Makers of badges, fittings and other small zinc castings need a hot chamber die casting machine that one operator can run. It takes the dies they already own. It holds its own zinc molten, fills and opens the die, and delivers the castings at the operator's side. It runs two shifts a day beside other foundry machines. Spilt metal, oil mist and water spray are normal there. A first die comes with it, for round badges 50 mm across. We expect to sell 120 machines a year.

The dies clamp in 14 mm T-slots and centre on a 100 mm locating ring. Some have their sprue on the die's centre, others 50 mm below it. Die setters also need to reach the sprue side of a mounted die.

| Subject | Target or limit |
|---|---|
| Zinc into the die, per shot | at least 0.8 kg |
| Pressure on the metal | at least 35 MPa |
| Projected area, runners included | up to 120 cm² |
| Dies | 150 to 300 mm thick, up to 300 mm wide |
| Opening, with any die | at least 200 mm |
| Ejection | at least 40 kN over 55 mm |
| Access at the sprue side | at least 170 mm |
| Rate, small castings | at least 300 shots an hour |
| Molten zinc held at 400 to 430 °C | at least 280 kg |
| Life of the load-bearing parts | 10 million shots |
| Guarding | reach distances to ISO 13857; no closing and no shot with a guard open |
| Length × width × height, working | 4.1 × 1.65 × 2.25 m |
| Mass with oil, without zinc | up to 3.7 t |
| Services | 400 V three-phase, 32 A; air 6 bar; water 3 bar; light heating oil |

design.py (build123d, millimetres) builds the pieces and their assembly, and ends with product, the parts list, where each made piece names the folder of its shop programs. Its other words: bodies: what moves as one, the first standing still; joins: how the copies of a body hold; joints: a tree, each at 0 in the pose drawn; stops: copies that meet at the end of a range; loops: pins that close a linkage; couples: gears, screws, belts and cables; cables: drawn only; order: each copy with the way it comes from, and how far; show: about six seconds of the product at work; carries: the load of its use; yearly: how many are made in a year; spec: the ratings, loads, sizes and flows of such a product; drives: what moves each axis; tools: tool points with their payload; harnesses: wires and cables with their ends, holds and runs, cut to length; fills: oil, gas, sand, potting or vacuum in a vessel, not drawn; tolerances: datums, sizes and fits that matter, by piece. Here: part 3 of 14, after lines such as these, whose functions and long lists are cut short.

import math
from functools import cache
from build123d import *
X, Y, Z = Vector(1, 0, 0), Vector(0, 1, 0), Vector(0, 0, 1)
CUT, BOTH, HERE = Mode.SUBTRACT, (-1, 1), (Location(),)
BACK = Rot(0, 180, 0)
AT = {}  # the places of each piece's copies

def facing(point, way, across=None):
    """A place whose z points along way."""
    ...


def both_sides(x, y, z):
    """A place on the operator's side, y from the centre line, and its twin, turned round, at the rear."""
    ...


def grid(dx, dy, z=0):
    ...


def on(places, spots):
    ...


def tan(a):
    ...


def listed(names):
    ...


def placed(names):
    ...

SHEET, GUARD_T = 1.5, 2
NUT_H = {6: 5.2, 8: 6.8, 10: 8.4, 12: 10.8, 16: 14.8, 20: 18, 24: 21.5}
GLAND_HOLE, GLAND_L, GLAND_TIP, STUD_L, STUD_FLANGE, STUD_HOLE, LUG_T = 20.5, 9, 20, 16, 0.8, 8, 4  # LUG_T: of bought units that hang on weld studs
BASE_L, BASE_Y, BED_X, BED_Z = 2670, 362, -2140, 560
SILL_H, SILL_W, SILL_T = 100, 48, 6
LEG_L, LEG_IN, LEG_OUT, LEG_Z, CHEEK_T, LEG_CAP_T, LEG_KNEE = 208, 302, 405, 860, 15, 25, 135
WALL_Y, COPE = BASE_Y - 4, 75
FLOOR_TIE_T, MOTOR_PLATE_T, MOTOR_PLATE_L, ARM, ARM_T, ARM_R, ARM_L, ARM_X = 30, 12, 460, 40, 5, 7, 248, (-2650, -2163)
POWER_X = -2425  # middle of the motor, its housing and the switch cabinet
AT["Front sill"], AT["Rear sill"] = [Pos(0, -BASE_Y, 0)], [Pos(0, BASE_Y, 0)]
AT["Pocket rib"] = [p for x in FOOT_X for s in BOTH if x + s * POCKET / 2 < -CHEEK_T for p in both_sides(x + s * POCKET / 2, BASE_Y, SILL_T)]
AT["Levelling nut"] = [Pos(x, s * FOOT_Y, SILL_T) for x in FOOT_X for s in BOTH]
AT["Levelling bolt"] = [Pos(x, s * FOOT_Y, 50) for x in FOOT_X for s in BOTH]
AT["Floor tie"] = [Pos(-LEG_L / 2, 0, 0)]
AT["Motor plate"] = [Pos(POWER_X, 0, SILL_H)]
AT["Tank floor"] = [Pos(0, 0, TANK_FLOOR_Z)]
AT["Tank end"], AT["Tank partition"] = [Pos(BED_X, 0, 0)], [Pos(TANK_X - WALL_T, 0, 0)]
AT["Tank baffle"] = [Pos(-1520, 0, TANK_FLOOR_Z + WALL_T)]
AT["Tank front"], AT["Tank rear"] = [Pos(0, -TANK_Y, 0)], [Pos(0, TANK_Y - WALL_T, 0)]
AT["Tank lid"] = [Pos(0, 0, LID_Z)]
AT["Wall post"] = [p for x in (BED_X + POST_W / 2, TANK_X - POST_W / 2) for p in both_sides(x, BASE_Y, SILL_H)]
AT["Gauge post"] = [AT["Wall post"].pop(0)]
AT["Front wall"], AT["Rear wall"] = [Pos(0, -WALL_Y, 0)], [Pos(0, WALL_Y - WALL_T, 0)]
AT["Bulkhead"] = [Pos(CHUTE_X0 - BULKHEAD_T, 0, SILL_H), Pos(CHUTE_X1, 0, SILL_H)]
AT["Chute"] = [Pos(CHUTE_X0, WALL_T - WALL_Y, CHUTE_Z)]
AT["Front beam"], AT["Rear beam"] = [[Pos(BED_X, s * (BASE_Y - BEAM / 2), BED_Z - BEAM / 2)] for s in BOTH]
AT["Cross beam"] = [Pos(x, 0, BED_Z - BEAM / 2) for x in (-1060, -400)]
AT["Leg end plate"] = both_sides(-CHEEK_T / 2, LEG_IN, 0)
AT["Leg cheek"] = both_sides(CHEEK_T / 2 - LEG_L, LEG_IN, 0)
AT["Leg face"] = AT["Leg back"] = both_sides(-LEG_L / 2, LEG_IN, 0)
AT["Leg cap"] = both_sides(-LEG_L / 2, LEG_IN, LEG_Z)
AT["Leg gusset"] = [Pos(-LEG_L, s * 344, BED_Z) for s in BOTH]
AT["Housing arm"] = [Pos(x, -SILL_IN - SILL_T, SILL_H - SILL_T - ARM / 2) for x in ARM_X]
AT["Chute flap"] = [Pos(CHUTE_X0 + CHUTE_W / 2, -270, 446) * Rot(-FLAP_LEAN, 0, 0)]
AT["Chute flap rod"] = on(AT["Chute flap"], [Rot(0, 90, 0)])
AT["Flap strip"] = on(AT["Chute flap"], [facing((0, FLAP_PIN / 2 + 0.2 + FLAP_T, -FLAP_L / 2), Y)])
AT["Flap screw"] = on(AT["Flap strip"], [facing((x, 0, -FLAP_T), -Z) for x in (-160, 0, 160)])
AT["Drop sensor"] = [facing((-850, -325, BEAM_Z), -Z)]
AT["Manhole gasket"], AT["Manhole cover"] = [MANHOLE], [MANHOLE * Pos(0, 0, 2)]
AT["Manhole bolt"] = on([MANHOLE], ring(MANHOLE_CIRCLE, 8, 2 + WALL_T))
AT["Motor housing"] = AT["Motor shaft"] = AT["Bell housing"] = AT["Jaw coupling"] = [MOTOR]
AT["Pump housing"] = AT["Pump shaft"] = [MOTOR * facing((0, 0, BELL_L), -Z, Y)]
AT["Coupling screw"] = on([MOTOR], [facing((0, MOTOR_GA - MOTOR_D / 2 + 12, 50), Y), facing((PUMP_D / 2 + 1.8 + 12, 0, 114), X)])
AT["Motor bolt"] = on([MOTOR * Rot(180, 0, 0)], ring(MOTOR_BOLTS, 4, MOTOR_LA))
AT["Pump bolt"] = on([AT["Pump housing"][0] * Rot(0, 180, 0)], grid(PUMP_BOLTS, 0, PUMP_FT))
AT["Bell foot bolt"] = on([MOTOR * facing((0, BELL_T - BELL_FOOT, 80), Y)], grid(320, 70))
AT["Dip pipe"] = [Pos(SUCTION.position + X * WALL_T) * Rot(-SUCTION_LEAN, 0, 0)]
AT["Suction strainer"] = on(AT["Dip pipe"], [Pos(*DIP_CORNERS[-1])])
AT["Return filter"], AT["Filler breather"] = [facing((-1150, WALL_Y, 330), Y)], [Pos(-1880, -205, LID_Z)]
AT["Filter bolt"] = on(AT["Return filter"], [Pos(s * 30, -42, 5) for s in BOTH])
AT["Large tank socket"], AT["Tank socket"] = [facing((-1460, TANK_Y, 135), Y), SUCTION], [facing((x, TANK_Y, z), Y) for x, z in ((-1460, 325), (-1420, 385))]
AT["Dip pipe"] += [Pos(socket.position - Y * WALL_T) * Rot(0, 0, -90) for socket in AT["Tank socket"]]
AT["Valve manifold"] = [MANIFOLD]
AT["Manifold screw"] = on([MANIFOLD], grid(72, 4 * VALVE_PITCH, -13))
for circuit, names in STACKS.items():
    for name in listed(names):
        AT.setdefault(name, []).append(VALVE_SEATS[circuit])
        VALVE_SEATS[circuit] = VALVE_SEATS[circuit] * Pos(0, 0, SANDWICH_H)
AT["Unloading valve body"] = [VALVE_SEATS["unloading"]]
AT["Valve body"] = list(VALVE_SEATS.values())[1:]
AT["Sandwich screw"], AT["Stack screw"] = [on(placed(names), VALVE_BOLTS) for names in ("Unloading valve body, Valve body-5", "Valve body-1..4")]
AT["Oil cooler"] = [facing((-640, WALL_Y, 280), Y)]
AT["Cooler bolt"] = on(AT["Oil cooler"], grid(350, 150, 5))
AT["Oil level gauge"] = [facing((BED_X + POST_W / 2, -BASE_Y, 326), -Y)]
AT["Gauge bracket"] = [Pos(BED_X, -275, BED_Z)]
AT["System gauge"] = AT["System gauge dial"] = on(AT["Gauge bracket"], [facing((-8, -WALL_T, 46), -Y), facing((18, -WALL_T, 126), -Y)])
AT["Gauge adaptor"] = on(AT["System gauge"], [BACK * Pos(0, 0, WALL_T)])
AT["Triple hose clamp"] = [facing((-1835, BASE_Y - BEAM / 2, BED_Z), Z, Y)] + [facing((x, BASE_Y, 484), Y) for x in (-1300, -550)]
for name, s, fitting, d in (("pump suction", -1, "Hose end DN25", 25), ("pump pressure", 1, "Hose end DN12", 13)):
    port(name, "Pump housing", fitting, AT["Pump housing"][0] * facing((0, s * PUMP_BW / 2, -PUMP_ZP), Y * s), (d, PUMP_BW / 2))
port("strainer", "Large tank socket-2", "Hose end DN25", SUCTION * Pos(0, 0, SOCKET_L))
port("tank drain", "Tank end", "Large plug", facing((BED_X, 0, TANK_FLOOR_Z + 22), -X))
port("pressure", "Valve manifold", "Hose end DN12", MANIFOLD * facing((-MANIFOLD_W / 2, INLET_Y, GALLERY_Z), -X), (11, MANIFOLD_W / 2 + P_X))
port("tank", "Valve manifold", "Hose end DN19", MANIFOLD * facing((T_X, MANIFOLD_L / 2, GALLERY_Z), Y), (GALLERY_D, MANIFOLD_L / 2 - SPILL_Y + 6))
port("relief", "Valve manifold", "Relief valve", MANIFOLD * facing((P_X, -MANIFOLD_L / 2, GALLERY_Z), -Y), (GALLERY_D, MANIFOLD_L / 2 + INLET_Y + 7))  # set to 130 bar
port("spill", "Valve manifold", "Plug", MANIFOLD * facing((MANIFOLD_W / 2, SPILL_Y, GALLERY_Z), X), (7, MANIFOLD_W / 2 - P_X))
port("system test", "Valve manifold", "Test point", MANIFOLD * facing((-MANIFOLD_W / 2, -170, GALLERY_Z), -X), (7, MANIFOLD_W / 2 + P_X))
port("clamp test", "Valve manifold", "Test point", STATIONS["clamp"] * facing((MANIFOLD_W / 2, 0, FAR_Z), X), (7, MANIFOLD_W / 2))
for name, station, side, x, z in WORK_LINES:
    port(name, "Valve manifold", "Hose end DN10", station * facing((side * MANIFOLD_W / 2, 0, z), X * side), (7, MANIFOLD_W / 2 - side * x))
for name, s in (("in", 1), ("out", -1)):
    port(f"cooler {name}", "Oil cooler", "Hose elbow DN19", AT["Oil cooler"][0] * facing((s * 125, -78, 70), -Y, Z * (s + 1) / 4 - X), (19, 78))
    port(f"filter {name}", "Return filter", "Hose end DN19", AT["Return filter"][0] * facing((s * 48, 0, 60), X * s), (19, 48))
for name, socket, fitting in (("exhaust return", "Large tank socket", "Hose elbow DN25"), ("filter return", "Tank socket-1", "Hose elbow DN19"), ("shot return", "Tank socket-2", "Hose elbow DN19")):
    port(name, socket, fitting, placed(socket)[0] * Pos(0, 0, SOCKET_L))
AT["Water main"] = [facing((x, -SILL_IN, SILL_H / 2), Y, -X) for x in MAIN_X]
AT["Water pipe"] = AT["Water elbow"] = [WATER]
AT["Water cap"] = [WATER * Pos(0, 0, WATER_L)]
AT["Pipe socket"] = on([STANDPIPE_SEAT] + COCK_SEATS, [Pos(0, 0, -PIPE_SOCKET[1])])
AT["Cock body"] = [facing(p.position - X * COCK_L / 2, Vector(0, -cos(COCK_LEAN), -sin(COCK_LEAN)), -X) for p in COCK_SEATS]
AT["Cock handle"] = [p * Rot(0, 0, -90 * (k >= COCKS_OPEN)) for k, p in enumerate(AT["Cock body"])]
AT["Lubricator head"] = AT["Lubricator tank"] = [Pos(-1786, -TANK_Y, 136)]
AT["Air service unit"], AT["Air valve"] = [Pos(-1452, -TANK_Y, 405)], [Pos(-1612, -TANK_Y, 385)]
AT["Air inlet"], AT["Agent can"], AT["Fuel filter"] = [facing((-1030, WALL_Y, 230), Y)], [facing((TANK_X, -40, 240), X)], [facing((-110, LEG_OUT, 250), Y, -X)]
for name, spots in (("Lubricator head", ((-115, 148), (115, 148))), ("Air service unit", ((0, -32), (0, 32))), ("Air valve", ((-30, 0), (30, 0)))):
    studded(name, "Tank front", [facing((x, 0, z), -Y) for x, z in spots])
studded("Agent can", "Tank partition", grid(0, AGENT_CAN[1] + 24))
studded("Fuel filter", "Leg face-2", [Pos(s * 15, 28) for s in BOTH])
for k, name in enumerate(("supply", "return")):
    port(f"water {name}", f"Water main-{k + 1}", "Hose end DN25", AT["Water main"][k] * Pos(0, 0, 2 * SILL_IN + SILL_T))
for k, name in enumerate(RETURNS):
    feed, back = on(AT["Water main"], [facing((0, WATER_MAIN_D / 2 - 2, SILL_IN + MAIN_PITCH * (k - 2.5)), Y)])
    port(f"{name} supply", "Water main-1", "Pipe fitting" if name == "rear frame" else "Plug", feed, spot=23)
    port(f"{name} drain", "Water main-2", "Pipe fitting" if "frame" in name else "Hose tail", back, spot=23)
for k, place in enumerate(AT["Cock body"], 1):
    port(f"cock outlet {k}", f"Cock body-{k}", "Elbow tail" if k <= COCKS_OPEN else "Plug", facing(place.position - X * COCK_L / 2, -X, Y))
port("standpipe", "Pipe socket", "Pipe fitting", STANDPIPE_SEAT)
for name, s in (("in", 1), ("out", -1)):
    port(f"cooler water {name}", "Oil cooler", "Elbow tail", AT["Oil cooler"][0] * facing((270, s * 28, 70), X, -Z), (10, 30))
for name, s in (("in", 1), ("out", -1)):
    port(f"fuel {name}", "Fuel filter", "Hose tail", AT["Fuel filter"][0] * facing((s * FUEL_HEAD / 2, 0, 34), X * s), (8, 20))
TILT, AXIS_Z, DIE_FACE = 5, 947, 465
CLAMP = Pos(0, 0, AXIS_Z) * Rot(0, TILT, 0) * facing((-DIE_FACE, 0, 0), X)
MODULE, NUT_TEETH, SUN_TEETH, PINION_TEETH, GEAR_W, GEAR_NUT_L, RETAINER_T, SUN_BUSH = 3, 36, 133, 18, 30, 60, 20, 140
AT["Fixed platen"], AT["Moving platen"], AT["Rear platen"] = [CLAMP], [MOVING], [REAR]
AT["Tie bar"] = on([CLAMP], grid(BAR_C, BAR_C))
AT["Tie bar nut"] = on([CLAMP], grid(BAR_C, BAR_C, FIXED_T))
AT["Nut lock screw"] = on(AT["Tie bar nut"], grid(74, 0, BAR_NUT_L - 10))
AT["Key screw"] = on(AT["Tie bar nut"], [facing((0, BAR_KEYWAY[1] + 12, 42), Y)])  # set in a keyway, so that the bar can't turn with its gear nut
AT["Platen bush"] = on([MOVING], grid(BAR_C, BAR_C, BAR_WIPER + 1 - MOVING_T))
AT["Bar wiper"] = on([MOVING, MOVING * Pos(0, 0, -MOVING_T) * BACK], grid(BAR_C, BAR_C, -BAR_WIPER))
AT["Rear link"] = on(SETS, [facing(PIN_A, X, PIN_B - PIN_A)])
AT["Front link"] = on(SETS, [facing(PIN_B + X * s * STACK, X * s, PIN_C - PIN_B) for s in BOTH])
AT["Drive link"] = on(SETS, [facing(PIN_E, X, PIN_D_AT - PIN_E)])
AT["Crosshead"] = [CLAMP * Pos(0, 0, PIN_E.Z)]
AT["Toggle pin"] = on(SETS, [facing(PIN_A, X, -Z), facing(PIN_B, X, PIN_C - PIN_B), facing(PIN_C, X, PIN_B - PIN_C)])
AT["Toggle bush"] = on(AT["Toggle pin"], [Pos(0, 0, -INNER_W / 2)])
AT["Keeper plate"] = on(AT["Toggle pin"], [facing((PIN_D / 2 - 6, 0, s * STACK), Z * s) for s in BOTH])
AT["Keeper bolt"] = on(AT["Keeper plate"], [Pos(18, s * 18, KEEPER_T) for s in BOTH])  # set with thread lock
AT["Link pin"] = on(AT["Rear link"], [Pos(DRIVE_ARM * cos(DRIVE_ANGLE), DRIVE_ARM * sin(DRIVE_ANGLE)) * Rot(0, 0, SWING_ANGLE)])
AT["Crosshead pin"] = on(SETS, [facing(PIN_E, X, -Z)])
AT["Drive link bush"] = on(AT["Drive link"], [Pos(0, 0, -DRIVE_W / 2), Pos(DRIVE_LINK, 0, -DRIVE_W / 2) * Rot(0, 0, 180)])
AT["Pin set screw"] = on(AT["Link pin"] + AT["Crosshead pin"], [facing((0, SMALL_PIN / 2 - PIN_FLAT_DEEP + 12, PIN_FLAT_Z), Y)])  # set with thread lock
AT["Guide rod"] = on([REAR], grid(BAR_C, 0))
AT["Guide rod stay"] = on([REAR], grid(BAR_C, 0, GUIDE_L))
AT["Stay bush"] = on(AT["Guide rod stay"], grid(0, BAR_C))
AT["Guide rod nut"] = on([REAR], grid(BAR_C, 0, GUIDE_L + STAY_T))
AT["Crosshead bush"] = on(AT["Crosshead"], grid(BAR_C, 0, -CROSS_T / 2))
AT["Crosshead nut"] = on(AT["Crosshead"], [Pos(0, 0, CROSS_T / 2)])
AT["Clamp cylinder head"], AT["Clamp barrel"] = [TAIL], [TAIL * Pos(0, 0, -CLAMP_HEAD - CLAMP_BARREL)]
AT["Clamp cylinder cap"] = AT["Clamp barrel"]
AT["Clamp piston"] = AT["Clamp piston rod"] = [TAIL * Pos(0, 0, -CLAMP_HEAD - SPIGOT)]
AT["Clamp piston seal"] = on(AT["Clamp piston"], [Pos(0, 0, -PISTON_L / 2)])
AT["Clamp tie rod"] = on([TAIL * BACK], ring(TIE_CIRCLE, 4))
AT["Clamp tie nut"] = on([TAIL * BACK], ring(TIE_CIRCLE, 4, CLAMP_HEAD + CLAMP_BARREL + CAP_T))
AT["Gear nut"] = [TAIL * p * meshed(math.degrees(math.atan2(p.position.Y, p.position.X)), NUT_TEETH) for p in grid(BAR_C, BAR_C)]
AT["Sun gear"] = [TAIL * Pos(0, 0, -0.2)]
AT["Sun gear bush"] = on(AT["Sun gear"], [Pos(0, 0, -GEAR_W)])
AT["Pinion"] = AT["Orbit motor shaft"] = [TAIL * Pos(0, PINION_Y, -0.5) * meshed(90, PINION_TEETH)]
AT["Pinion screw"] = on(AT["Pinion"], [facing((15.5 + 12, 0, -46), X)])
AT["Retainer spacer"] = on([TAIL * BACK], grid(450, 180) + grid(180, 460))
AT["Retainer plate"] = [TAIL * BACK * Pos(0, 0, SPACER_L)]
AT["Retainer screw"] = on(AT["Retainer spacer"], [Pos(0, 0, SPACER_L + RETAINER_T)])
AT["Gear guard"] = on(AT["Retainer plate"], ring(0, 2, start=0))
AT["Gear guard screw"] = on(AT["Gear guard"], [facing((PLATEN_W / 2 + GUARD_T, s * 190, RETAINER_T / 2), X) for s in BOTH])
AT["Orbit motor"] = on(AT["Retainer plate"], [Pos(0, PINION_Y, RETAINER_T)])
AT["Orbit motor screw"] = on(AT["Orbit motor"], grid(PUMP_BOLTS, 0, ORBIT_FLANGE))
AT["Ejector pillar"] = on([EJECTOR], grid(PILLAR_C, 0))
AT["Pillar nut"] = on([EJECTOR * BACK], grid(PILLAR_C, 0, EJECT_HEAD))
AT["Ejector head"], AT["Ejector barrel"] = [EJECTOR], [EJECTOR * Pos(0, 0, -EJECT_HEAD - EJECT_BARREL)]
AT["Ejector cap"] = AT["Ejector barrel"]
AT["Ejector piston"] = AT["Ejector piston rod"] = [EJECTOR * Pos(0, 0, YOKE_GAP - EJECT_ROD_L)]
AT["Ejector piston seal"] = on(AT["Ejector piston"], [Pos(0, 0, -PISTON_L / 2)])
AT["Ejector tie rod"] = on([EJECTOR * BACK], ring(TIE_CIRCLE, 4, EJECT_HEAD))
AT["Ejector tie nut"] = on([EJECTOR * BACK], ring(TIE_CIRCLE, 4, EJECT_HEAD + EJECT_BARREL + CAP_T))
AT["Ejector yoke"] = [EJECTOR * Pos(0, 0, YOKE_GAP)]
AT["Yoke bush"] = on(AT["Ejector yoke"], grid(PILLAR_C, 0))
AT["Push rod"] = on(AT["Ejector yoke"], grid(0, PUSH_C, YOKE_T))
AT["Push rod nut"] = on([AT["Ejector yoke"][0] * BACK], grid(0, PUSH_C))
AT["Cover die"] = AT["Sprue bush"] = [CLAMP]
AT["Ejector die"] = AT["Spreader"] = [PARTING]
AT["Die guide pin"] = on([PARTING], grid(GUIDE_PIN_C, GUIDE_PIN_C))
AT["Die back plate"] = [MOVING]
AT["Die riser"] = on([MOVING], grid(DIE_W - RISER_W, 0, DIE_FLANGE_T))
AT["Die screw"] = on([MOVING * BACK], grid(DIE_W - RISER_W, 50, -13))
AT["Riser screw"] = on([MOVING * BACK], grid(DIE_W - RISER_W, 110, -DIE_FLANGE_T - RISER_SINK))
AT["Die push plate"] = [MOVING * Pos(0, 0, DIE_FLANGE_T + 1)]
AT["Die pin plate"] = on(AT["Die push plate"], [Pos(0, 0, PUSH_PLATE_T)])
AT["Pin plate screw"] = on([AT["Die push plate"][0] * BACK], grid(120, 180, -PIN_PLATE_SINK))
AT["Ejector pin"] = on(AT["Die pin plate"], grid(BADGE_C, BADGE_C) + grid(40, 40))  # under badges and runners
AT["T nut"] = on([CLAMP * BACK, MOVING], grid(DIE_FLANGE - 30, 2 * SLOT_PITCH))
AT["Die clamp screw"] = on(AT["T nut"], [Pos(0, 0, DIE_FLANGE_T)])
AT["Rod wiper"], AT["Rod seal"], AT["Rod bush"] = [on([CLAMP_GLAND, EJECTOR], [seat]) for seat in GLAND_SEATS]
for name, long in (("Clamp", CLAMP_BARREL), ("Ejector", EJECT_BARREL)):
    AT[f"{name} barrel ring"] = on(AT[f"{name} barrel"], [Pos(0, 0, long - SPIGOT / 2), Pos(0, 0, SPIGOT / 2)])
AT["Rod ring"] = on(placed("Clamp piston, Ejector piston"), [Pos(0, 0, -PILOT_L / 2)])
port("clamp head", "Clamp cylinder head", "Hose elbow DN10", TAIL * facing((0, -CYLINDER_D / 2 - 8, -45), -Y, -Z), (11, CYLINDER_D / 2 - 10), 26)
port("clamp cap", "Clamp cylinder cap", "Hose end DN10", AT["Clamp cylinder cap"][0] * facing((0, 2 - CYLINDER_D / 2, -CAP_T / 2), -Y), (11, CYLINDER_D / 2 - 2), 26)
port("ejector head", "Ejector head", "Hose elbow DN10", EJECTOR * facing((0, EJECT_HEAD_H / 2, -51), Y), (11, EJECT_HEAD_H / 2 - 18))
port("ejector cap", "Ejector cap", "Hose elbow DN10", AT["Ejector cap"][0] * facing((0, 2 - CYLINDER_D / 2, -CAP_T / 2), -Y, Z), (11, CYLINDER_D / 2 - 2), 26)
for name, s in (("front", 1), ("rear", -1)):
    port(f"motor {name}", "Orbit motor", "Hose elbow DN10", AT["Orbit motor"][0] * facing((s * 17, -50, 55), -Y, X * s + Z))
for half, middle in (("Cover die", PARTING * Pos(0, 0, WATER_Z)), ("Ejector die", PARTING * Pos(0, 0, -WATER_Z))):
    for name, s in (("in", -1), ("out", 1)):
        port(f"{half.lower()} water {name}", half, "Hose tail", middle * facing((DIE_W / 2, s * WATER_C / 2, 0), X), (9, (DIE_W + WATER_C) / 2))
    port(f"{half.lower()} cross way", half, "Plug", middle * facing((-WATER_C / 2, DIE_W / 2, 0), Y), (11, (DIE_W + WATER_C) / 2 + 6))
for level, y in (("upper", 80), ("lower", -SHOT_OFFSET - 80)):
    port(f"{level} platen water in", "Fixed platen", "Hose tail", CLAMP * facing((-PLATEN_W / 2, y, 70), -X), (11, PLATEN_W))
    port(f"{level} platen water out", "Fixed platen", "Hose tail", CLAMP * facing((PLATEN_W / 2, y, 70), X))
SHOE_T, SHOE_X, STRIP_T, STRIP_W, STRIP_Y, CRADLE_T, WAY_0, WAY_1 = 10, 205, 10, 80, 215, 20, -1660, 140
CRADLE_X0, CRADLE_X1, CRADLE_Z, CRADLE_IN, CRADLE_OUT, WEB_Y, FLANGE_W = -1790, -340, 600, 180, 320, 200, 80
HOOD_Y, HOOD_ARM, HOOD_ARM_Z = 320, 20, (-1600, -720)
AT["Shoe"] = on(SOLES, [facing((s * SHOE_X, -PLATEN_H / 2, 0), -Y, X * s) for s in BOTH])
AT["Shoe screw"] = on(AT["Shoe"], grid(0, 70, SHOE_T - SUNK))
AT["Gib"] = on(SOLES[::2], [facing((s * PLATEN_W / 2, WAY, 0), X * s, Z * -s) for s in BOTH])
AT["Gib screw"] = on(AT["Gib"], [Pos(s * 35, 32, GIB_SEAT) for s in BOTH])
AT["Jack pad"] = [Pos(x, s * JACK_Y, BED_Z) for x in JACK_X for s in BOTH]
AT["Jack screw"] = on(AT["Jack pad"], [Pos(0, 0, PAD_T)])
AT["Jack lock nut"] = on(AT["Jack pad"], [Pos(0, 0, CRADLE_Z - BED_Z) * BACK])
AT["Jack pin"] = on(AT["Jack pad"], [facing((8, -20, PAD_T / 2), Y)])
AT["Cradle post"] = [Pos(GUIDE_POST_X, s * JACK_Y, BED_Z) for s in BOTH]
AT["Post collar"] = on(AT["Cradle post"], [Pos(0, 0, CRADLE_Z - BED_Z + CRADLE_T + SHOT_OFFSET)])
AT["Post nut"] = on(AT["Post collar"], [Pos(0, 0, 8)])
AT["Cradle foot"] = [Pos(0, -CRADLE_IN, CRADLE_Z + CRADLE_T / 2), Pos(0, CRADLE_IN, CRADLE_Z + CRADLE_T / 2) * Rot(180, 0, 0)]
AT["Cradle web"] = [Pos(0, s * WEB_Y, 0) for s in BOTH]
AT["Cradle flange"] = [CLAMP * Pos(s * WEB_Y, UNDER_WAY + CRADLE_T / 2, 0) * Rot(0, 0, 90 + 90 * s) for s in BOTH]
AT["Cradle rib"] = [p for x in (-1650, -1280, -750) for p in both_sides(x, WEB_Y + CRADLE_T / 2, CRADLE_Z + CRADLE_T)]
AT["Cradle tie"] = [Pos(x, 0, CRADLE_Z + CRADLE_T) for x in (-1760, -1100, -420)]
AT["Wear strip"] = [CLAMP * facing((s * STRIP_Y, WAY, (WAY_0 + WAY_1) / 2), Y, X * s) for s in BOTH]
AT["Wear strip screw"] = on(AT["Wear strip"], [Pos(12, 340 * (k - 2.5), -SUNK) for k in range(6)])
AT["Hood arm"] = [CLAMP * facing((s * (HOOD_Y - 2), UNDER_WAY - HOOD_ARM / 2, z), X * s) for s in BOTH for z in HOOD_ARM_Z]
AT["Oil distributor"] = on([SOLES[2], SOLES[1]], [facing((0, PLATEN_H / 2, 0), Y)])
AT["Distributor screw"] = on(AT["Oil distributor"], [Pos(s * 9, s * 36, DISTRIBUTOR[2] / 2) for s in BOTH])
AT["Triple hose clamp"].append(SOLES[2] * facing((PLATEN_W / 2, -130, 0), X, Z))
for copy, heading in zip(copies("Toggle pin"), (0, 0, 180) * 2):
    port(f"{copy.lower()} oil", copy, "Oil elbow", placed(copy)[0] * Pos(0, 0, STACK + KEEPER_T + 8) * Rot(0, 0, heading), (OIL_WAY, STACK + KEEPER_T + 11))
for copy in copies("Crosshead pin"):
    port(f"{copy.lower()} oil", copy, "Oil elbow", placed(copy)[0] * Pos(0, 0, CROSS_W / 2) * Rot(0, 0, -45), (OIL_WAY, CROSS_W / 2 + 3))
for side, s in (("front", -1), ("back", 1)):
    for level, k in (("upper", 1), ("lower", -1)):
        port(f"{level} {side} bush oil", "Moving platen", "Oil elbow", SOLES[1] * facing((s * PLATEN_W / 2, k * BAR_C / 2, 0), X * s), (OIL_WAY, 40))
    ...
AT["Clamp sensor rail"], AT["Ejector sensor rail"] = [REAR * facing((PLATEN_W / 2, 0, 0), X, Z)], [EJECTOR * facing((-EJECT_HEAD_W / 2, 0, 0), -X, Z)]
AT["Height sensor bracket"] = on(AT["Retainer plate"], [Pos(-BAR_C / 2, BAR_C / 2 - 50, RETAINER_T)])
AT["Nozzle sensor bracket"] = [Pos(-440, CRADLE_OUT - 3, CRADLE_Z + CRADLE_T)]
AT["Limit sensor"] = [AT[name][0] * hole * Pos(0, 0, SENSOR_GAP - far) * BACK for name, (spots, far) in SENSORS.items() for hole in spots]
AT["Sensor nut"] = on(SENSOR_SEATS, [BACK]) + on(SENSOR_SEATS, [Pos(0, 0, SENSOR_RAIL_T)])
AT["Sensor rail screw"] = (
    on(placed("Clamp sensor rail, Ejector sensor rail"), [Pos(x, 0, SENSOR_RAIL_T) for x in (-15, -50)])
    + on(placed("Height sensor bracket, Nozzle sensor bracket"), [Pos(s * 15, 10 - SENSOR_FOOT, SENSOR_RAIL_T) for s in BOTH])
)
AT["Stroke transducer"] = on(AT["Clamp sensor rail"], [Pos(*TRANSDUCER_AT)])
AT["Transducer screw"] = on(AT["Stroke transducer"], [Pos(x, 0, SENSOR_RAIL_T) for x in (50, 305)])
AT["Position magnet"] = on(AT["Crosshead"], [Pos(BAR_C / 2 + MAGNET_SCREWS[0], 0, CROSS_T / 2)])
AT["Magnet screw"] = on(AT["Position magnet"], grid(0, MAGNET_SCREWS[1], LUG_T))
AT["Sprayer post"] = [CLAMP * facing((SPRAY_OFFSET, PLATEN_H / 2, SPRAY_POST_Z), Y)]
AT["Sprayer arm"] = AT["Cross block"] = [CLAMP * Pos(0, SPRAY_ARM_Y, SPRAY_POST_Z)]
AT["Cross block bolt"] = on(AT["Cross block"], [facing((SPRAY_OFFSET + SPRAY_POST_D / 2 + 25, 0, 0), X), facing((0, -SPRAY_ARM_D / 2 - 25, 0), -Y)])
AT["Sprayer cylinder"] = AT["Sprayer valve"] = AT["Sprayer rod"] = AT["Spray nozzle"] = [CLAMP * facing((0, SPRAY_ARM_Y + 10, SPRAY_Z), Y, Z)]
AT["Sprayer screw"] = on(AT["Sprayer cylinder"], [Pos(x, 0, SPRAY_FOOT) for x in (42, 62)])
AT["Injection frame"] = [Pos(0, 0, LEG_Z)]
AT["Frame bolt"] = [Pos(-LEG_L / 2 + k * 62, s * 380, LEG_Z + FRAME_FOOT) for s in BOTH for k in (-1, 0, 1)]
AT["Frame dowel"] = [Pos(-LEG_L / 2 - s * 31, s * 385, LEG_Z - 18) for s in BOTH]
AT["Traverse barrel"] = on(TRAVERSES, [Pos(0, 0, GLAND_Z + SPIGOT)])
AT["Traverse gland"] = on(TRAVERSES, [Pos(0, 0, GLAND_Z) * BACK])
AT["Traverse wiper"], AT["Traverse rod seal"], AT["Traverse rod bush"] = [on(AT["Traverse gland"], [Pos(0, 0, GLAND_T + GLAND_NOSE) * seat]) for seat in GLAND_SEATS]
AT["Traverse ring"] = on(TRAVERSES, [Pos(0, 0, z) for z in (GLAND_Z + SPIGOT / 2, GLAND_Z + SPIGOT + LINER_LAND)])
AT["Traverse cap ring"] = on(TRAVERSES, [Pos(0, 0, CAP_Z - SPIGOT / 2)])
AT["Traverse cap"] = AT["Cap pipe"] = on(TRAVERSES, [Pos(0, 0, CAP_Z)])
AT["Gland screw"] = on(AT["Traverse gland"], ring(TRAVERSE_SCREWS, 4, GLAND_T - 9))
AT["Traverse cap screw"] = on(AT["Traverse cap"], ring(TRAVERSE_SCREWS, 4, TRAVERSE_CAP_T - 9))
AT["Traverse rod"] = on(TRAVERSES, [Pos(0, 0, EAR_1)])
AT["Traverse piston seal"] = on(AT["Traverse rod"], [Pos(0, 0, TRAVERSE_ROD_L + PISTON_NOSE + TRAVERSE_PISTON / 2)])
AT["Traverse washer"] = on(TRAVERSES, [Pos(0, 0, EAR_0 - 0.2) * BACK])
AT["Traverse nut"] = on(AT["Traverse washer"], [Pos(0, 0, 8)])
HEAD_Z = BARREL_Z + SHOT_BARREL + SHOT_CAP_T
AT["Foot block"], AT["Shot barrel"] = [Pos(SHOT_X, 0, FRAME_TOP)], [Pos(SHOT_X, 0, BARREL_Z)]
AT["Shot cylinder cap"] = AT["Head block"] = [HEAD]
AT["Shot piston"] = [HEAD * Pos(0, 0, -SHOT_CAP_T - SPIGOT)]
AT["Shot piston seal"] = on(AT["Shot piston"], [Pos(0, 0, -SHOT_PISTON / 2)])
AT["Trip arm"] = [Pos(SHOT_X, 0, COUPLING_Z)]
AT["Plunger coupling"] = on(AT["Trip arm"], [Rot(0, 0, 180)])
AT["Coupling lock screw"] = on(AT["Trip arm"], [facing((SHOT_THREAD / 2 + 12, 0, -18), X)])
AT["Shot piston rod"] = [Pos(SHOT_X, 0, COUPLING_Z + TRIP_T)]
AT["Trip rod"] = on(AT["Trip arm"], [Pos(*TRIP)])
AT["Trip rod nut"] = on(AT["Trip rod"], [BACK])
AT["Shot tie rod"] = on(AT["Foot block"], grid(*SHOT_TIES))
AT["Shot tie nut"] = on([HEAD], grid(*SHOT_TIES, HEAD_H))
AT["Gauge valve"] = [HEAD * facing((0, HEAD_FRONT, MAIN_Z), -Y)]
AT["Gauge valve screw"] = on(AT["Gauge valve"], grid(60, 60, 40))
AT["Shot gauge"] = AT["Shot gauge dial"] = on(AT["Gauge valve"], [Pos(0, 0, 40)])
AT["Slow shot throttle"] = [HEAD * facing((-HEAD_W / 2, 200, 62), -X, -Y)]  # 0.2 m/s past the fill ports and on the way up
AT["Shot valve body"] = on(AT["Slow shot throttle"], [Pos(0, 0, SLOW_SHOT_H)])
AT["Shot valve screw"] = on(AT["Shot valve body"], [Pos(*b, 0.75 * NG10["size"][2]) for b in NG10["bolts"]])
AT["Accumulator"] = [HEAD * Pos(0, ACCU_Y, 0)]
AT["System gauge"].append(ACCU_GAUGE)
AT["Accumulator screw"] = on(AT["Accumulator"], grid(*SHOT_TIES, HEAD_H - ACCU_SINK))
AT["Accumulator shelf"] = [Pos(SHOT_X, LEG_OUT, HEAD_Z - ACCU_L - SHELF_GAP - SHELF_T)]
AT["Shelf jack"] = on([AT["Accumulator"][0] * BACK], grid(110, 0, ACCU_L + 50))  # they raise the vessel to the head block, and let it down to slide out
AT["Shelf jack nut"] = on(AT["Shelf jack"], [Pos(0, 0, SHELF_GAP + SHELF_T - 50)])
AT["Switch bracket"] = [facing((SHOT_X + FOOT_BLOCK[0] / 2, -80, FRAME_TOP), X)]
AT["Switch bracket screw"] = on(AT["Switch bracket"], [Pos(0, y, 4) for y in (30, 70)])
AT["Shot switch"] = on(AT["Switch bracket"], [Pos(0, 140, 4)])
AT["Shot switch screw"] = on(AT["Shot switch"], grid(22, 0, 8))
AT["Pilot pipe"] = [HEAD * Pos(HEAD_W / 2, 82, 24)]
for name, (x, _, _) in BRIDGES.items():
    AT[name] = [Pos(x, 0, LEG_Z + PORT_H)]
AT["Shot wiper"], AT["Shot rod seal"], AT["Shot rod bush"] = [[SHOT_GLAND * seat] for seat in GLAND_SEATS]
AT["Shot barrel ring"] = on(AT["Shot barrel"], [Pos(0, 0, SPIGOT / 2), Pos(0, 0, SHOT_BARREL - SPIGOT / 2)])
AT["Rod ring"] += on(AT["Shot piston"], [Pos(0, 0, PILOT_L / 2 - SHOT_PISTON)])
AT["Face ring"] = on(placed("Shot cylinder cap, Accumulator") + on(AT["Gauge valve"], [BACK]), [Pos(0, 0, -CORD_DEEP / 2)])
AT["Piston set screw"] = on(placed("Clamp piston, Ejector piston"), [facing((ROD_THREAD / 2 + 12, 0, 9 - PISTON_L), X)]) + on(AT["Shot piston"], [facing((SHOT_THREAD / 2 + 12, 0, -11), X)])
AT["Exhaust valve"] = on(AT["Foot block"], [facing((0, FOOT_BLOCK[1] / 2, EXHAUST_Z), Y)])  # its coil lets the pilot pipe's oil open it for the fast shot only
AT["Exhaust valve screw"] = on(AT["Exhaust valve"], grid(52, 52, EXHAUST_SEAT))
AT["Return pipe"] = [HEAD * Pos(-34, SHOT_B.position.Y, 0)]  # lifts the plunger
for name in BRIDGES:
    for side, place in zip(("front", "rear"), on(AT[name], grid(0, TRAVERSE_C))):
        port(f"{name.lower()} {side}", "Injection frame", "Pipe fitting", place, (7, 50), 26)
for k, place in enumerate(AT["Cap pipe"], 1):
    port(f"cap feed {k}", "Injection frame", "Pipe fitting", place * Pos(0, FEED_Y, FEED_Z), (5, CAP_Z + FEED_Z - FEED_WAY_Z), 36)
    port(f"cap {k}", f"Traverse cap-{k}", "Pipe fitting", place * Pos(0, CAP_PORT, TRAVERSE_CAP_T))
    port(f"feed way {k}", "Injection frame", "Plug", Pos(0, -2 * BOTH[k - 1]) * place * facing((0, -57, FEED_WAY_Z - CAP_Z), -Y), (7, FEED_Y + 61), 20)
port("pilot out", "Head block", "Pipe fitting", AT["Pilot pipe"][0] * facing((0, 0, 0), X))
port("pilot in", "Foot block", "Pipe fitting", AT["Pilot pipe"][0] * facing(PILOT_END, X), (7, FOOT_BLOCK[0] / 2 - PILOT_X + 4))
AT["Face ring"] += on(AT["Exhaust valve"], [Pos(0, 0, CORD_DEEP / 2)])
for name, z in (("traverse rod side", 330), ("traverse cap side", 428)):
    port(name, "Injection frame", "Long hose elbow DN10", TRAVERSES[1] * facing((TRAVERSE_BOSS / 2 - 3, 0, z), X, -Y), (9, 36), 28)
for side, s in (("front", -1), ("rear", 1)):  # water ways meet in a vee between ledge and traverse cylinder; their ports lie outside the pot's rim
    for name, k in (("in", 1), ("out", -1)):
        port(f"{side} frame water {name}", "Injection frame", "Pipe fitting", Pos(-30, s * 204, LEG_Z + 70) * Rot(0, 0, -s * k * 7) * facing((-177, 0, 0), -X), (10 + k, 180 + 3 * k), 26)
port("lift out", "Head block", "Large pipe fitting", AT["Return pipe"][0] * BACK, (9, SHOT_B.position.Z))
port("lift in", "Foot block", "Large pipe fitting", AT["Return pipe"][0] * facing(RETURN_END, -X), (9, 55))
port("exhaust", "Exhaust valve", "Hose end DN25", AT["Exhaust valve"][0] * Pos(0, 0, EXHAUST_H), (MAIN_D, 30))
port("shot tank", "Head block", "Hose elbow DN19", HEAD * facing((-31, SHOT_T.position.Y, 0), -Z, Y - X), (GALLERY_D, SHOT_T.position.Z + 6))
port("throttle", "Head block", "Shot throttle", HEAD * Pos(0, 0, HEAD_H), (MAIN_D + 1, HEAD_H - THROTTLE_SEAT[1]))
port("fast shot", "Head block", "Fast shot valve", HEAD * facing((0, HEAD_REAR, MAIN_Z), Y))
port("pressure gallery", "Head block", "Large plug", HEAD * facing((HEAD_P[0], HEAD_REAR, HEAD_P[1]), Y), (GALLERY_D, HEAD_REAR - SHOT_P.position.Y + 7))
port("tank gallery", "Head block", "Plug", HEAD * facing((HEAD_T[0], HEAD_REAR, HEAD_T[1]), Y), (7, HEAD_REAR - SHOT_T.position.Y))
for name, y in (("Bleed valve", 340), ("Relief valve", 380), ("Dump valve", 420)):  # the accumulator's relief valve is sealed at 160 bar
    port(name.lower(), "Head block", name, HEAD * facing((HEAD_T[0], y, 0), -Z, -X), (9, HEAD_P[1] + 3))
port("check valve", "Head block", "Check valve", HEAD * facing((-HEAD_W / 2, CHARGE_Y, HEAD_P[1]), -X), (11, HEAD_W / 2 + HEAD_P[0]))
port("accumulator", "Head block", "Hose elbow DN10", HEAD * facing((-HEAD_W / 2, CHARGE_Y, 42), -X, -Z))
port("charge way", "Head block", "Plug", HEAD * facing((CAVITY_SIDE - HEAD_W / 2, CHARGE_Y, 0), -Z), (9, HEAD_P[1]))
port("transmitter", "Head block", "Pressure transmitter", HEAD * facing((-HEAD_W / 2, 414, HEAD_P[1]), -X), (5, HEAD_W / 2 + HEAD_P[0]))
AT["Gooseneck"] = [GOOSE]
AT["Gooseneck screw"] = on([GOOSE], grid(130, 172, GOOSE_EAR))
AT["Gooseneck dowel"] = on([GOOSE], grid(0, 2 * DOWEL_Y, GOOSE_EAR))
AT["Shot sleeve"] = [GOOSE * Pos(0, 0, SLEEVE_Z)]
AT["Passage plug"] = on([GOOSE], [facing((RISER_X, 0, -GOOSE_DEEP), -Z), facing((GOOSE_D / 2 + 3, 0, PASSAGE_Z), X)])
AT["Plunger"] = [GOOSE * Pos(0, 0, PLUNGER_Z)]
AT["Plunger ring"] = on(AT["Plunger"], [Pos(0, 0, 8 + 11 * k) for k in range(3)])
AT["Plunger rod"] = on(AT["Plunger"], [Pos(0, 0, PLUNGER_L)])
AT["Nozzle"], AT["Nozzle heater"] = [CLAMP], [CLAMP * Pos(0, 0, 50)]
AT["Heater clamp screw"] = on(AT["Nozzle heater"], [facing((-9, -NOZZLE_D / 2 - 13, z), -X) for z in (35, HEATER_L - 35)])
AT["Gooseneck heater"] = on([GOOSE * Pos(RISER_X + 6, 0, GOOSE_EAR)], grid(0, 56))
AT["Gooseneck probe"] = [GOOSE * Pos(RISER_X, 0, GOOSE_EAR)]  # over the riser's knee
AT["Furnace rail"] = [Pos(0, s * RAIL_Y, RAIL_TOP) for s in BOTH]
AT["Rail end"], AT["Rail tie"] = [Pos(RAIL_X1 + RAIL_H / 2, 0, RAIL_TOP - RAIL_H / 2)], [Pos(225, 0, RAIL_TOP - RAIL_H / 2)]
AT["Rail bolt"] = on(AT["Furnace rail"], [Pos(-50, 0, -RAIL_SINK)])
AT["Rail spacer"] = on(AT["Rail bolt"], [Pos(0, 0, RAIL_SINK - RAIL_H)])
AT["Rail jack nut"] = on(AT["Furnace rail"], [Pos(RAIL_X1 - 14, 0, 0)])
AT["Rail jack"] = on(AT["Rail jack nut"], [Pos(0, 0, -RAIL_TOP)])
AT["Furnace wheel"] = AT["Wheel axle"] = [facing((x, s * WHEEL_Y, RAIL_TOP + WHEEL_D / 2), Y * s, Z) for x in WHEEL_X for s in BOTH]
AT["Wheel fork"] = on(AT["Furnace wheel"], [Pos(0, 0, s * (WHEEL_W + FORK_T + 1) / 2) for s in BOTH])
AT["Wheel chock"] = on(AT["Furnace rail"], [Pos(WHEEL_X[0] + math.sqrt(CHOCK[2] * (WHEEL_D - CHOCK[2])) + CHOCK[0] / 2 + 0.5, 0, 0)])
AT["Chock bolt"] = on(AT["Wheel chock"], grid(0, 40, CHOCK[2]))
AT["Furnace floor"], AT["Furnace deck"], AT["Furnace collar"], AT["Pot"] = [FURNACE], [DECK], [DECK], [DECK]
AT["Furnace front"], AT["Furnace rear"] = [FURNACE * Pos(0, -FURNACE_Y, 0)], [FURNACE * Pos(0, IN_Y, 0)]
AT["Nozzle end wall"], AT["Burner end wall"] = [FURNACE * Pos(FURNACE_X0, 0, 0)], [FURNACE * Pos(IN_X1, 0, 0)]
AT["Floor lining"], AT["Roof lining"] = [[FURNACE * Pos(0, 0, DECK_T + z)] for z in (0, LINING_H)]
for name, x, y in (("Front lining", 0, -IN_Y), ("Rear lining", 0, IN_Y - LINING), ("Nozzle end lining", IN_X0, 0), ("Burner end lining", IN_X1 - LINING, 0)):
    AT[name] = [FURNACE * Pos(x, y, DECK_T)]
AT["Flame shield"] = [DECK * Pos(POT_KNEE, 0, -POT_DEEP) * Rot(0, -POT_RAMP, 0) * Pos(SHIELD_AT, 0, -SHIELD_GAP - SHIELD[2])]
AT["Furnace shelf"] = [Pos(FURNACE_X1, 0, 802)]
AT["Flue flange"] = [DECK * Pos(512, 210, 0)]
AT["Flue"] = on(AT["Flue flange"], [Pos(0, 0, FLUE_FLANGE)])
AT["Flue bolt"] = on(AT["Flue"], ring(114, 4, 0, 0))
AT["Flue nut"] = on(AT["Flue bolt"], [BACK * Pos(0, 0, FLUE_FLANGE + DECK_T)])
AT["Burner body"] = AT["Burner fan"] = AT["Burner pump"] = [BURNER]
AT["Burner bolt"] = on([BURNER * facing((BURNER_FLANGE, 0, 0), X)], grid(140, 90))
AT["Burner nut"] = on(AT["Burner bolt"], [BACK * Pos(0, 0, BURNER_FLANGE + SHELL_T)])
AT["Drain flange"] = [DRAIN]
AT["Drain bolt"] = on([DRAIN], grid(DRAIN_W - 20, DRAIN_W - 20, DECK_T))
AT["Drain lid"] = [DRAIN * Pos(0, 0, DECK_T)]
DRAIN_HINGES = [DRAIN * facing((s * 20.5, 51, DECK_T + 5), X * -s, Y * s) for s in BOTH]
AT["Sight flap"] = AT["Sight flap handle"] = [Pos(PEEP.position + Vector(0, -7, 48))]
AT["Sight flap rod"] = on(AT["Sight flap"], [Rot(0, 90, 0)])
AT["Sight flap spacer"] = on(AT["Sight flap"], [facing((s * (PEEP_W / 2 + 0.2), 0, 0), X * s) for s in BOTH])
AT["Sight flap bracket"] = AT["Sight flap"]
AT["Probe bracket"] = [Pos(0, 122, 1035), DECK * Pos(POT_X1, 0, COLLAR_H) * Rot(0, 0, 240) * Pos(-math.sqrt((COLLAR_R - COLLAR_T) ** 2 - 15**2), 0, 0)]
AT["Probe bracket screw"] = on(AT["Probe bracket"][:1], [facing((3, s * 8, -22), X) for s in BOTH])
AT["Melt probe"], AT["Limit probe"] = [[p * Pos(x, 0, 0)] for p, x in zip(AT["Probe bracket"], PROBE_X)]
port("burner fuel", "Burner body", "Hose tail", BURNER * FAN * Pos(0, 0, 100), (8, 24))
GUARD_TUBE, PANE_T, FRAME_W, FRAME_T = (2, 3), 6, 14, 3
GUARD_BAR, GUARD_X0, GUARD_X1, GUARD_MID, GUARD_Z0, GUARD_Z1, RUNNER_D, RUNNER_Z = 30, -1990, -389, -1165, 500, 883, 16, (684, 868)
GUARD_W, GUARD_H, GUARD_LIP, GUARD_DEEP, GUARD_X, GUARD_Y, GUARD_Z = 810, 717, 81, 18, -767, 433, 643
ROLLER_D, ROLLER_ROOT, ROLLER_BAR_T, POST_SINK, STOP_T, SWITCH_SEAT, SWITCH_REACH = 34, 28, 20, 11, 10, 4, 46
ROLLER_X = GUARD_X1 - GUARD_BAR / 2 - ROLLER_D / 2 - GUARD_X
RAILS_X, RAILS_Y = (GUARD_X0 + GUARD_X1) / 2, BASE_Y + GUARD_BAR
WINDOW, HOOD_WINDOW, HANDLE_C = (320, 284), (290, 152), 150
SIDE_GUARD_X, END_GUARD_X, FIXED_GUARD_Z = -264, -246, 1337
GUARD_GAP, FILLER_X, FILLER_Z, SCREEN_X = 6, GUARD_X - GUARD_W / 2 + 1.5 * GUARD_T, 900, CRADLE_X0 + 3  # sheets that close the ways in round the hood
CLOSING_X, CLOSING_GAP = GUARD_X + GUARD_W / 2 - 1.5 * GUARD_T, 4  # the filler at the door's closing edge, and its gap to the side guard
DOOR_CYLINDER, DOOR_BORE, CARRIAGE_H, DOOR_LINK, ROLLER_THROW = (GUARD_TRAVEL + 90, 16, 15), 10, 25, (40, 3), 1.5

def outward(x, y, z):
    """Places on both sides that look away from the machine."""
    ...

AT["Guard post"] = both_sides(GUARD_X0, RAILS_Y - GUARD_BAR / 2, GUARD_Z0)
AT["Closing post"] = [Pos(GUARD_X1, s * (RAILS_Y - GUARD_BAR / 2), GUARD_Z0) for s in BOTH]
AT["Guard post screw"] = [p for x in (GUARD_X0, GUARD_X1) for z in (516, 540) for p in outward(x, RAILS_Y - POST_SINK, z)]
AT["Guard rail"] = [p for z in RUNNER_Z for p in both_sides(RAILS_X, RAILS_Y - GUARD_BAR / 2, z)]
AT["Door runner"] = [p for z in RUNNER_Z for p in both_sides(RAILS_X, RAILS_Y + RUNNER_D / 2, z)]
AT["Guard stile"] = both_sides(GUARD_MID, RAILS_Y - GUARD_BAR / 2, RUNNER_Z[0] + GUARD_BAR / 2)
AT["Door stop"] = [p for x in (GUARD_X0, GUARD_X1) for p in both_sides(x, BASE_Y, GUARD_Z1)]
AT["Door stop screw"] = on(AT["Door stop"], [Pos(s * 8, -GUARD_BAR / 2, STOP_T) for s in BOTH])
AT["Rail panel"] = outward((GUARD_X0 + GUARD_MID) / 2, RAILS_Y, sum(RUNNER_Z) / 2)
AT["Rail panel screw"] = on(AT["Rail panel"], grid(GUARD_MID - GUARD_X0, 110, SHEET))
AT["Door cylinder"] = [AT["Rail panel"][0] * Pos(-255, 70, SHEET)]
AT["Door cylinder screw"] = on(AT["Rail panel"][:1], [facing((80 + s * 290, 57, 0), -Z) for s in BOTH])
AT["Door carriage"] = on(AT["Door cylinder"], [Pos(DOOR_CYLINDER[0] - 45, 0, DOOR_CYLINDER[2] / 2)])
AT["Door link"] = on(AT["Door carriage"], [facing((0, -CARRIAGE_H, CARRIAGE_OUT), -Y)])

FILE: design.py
AT["Door link screw"] = on(AT["Door link"], [Pos(s * 12, 4, DOOR_LINK[1]) for s in BOTH])
AT["Door valve"] = [AT["Rail panel"][0] * Pos(150, 18) * BACK]
AT["Drop sensor screw"] = on(AT["Drop sensor"], grid(56, 0, 4))
AT["Front door"], AT["Rear door"] = [[p] for p in both_sides(GUARD_X, GUARD_Y, GUARD_Z)]
AT["Roller bar"] = [p for s in BOTH for p in both_sides(GUARD_X + s * ROLLER_X, GUARD_Y - GUARD_T, GUARD_Z)]
AT["Door roller"] = [  # on eccentrics, which are turned to take up the runners' spacing
    p * BACK * Pos(-ROLLER_THROW, 0) for k, z in zip(BOTH, RUNNER_Z) for s in BOTH for p in outward(GUARD_X + s * ROLLER_X, GUARD_Y - GUARD_T - ROLLER_BAR_T, z + k * (RUNNER_D + ROLLER_ROOT) / 2)
]
AT["Door filler"] = [p for x in (FILLER_X, CLOSING_X) for p in both_sides(x, GUARD_Y, GUARD_Z)]
AT["Door window frame"] = outward(GUARD_X, GUARD_Y, 1078)
AT["Door pane"] = on(AT["Door window frame"], [BACK * Pos(0, 0, GUARD_T)])
AT["Door pane screw"] = on(AT["Door pane"], grid(WINDOW[0] + FRAME_W, WINDOW[1] + FRAME_W, PANE_T))
AT["Name plate"], AT["Warning plate"] = outward(GUARD_X, GUARD_Y, 846)[:1], outward(-432, GUARD_Y, 1321)
AT["Door handle"] = outward(-467, GUARD_Y, 1014)
AT["Handle screw"] = on(AT["Door handle"], on([BACK], grid(0, HANDLE_C, GUARD_T)))
AT["Safety edge"] = [Pos(GUARD_X + GUARD_W / 2, s * GUARD_Y, 1014) * Rot(90 + 90 * s, 0, 0) for s in BOTH]
AT["Edge strip"] = AT["Safety edge"]
AT["Edge bolt"] = on(AT["Edge strip"], [facing((-15, -FRAME_T, s * 236), -Y) for s in BOTH])
AT["Edge nut"] = on(AT["Edge bolt"], [BACK * Pos(0, 0, FRAME_T + GUARD_T)])
AT["Door switch"] = [facing((GUARD_X1 - GUARD_BAR / 2, s * (RAILS_Y - GUARD_BAR / 2), 775), -X, Y * s) for s in BOTH]
AT["Door switch screw"] = on(AT["Door switch"], grid(0, 60, SWITCH_SEAT))
AT["Door actuator"] = [facing((GUARD_X + ROLLER_X - 15, s * (GUARD_Y - GUARD_T - ROLLER_BAR_T / 2), 775), -X, Y * s) for s in BOTH]
AT["Actuator screw"] = on(AT["Door actuator"], grid(0, 44, 4))
AT["Side guard"] = [Pos(GUARD_X1, s * (BASE_Y - GUARD_T / 2), FIXED_GUARD_Z) for s in BOTH]
AT["Nozzle guard"] = [Pos(END_GUARD_X, 0, FIXED_GUARD_Z)]
AT["Side guard screw"] = [p * BACK for z in (720, 835) for p in outward(GUARD_X1, BASE_Y - GUARD_T, z)]
AT["Toggle hood"] = [CLAMP]
AT["Hood wing"] = both_sides(FILLER_X, HOOD_Y, AXIS_Z - (FILLER_X - GUARD_T / 2) * tan(TILT))
AT["Tail guard"] = on([AT["Retainer plate"][0] * Pos(0, 0, 1 - GEAR_NUT_L + GUARD_T / 2)], [Location(), BACK])
AT["Cradle screen"] = [Pos(SCREEN_X, 0, CRADLE_Z + CRADLE_T)]
AT["Hood screw"] = on(AT["Hood arm"], [Pos(0, 0, GUARD_T)])
AT["Hood window frame"] = [CLAMP * facing((-HOOD_Y, -16, -1028), -X, Z)]
AT["Hood pane"] = on(AT["Hood window frame"], [BACK * Pos(0, 0, GUARD_T)])
AT["Hood pane screw"] = on(AT["Hood pane"], grid(HOOD_WINDOW[0] + FRAME_W, HOOD_WINDOW[1] + FRAME_W, PANE_T))

# ---- Cabinets and desk
CABINET, HEATER_BOX = (564, 224, 308), (450, 160, 340)  # wide, deep, high
HOUSING_Y, HOUSING_Z, HOUSING_H, HOUSING_FLANGE = 576, SILL_H - SILL_T, 448, 72
LOUVRE, LOUVRE_PITCH, LOUVRES = (78, 16, 8), (162, 42.5), (3, 9)
LOUVRE_SPOTS = [Pos(LOUVRE_PITCH[0] * (i - 1), 0, 56 + LOUVRE_PITCH[1] * k) for i in range(LOUVRES[0]) for k in range(LOUVRES[1])]
DOOR_DEEP, DOOR_LAP, DOOR_SWING, HINGE_D, HINGE_L, HINGE_OFF, LOCK_IN = 10, 12, (177, 110, 177), 9, 20, 5, 48
SWITCH_CABINET = Pos(POWER_X, -HOUSING_Y, HOUSING_Z + HOUSING_H + CABINET[2] / 2)
HEATER_CABINET = Pos(HEATER_BOX[1], LEG_OUT + 15 + HEATER_BOX[0] / 2, 680) * Rot(0, 0, 90)
DOORS = {"Cabinet": (SWITCH_CABINET, 514, 260, -1), "Base": (Pos(-1127, -WALL_Y, 273), 182, 297, 1), "Heater box": (HEATER_CABINET, 400, 292, 1)}  # middle, wide, high, hinge side
DESK_W, DESK_H, DESK_DEEP, DESK_FLAT, DESK_EDGE, DESK_BRACKET_T, DEVICE_PITCH, DEVICES = 376, 130, 161, 33, 70, 3, 58, 6
DEVICE_HOLE = 22.3  # 22 hole, IEC 60947-5-1
DESK = Pos(-1191, -RAILS_Y, 462)
DESK_FACE = DESK * facing((0, -(DESK_DEEP + DESK_FLAT) / 2, (DESK_H + DESK_EDGE) / 2), Vector(0, DESK_EDGE - DESK_H, DESK_DEEP - DESK_FLAT).normalized())

AT["Louvred housing"] = [Pos(POWER_X, -HOUSING_Y, HOUSING_Z)]
AT["Housing screw"] = [Pos(x, y, HOUSING_Z + SHEET) for x in ARM_X for y in (-540, -400)]
AT["Cabinet front"] = AT["Cabinet back"] = [SWITCH_CABINET]
AT["Cabinet screw"] = on([SWITCH_CABINET * Pos(0, 107, SHEET - CABINET[2] / 2)], grid(CABINET[0] - 100, 140))
AT["Cabinet nut"] = on(AT["Cabinet screw"], [BACK * Pos(0, 0, 2 * SHEET)])
AT["Alarm bell"] = [SWITCH_CABINET * Pos(110, 165, CABINET[2] / 2)]
AT["Heater box front"] = AT["Heater box back"] = [HEATER_CABINET]
AT["Heater box rail"] = [Pos(0, LEG_OUT, HEATER_CABINET.position.Z + s * 120) for s in BOTH]
AT["Heater box screw"] = on([HEATER_CABINET * facing((0, HEATER_BOX[1] - SHEET, 0), -Y)], grid(HEATER_BOX[0] - 70, 240))
for name, (place, _, _, _) in DOORS.items():
    AT[f"{name} door"] = [place]
AT["Hinge pin half"] = [place * Pos(side * (wide / 2 + HINGE_OFF), -HINGE_OFF, s * (high / 2 - 45)) for place, wide, high, side in DOORS.values() for s in BOTH] + DRAIN_HINGES
AT["Cabinet seal"], AT["Heater box seal"] = [SWITCH_CABINET], [HEATER_CABINET]
AT["Hinge eye half"] = [p * Rot(0, 0, turn) for p, turn in zip(AT["Hinge pin half"], [90 + 90 * door[3] for door in DOORS.values() for _ in BOTH] + [0, 180])]
AT["Lock body"] = [place * facing((side * (LOCK_IN - wide / 2), -DOOR_DEEP, 0), -Y, X * -side) for place, wide, _, side in DOORS.values()]
AT["Lock nut"] = on(AT["Lock body"], [BACK * Pos(0, 0, SHEET)])
AT["Lock cam"], AT["Long lock cam"] = AT["Lock body"][::2], AT["Lock body"][1:2]
AT["Desk bracket"] = AT["Desk shell"] = [DESK]
AT["Desk end"] = on([DESK], grid(DESK_W - SHEET, 0))
AT["Desk bolt"] = on([DESK * facing((0, GUARD_BAR - DESK_BRACKET_T, 50), -Y)], grid(DESK_W - 80, 0))
AT["Desk screw"] = on([DESK * Pos(0, -11, DESK_H), DESK * Pos(0, -11, 0) * BACK], grid(DESK_W - 50, 0))
AT["Selector switch"], AT["Push button"] = [[DESK_FACE * Pos(DEVICE_PITCH * (k - (DEVICES - 1) / 2), y) for k in range(DEVICES)] for y in (32, -30)]
AT["Emergency stop"] = [AT["Push button"].pop(), HEATER_CABINET * facing((100, -DOOR_DEEP, -72), -Y)]  # the second serves the furnace end and the rear
AT["Contact block"] = on(AT["Selector switch"] + AT["Push button"] + AT["Emergency stop"], [BACK * Pos(0, 0, SHEET)])
BLOCK_SCREWS = {10 * k + n: Pos(x, y, 43) for k, x in ((1, -10), (2, 10)) for n, y in ((3, -13), (1, -5), (2, 5), (4, 13))}  # 1 and 2 break, 3 and 4 make

# ---- Switchgear. A panel's frame lies on the inside of its cabinet's back, with y up.
PANELS = [place * facing((0, size[1] - SHEET, 0), -Y) for place, size in ((SWITCH_CABINET, CABINET), (HEATER_CABINET, HEATER_BOX))]
PLATE, PLATE_STUDS, TOP_HAT = (238, 226, 2), [Pos(s * x, y) for x, y in ((50, 106), (100, -63)) for s in BOTH], (236, 35, 7.5)  # DIN rail 35 x 7.5
PLATE_Z, DEVICE_Y, TERMINAL_Y, ENTRY_Z, FIELD_Y = STUD_FLANGE + NUT_H[6] + PLATE[2], 52, -94, 18, -12
DUCT, DUCT_T, DUCT_PITCH, FINGER_W, DUCT_Y, SIDE_DUCT_Y, DUCT_STUDS = (230, 25, 40), 1.5, 16, 4, (-42, 138), 8, grid(150, 0)
DUCT_FINGERS = [DUCT_PITCH * k for k in range(-7, 8) if k not in (-3, -2, 5, 6)]  # some are broken out, for the thick wires and where another duct meets it
LEVELS = {"": (-16, ENTRY_Z), "-": (-6, 9), "+": (4, 26), "d": (14, ENTRY_Z)}  # a signal terminal's entries in its front and in its top: signal, 0 V bar, 24 V bar, and the signal again, for the door
BAYS = [(0, -120, -255), (0, 120, 255), (1, -60, 75)]  # each plate's panel, its x, and that of the duct beside it
SWITCHGEAR = {  # tags, width, height, depth of the shoulders and of the front, poles
    "Main breaker": ("Q2", 54, 84, 44, 68, 3), "Motor breaker": ("Q3", 45, 90, 62, 78, 3), "Breaker": ("F1 F2 F3 F4 F5", 18, 84, 44, 68, 1),
    "Contactor": ("K1 K2", 45, 78, 68, 92, 5), "Power supply": ("G1", 40, 124, 112, 114, 9), "Solid state relay": ("V1 V2 V3", 22.5, 96, 96, 104, 2),
    "Safety relay": ("A1", 45, 96, 80, 114, 12), "Controller": ("A2", 175, 90, 48, 75, 32),
    "Power terminals": ("X1 X6", 137, 44, 30, 30, 22), "Signal terminals": ("X2 X3 X4 X5 X7", 74, 44, 30, 30, 21),
}
ROWS = ["Q2 F1 F2 Q3 K1 G1", "X1 X2", "A1 A2", "X3 X4 X5", "F3 F4 F5 K2 V1 V2 V3", "X6 X7"]  # the rails, from the left
END_STOP_W, ISOLATOR, ISOLATOR_AT, METER, METER_L = 6, (48, 68, 52), (38, 150), 45, 62
SCREEN, SCREEN_CUTOUT, SCREEN_GLASS, SCREEN_BEZEL, SCREEN_L = (170, 137), (140, 116), (115, 86), 9, 32
SCREEN_PLUG, SCREEN_INSERTS, INSERT_L = Pos(50, -48, -SCREEN_L), grid(156, 100), 7
METER_SCREWS = [Pos(x, 7 * (2.5 - k), -METER_L) for x in (-16, 16) for k in range(6)]
GLAND_DEEP = 82
FLOOR_GLANDS = [  # each cable's gland lies under its terminals
    {"frame earth": (-187, "Small"), "supply": (-153, "Cabinet"), "heater feed": (-119, "Cabinet"), "motor": (-85, "Cabinet"), "lubricator": (-51, "Small"),
     "heater signal": (-17, "Cabinet"), "shot box": (22, "Cabinet"), "clamp box": (56, "Cabinet"), "desk": (100, "Cabinet"), "valve box": (162, "Cabinet")},
    {"heater supply": (-150, "Cabinet"), "nozzle heater": (-116, "Small"), "gooseneck heater 1": (-82, "Small"), "gooseneck heater 2": (-48, "Small"), "burner": (-14, "Small"),
     "heater control": (20, "Cabinet"), "probes": (54, "Cabinet")},
]
BOXES = listed("valve box, base box, clamp box, shot box")
SENSOR_BOX, BOX_HOLES, BOX_TRUNK, BOX_SOCKET_H = (54, 124, 20), [Pos(s * 18, s * 74) for s in BOTH], Pos(0, -45), 14
BOX_PORTS = [Pos(s * 13, 50 - 22 * k) for k in range(4) for s in BOTH]
HEAD_BRACKET_T, HEAD_SHELF_Z, HEAD_SHELF_X, HEAD_SHELF_Y = 2.5, HEAD_Z + 3, (-292, -246), (215, 565)

AT["Mounting plate"] = [PANELS[panel] * Pos(x, 0, PLATE_Z) for panel, x, _ in BAYS]
AT["Plate spacer"] = on(AT["Mounting plate"], on(PLATE_STUDS, [Pos(0, 0, STUD_FLANGE - PLATE_Z)]))
AT["Top hat rail"] = on(AT["Mounting plate"], [Pos(0, DEVICE_Y), Pos(0, TERMINAL_Y)])
AT["Wiring duct"] = on(AT["Mounting plate"], [Pos(0, DUCT_Y[0])]) + [PANELS[panel] * Pos(x, DUCT_Y[1]) for panel, x, _ in BAYS]
AT["Wiring duct"] += [PANELS[panel] * Pos(x, SIDE_DUCT_Y) * Rot(0, 0, 90) for panel, _, x in BAYS]
AT["Duct cover"] = on(AT["Wiring duct"], [Pos(0, 0, DUCT[2])])
AT["Rail screw"] = on(AT["Top hat rail"], grid(200, 0, 1)) + on(placed("Wiring duct-1..3"), grid(200, 0, DUCT_T))
TAGS = {}  # each device's copy and bay
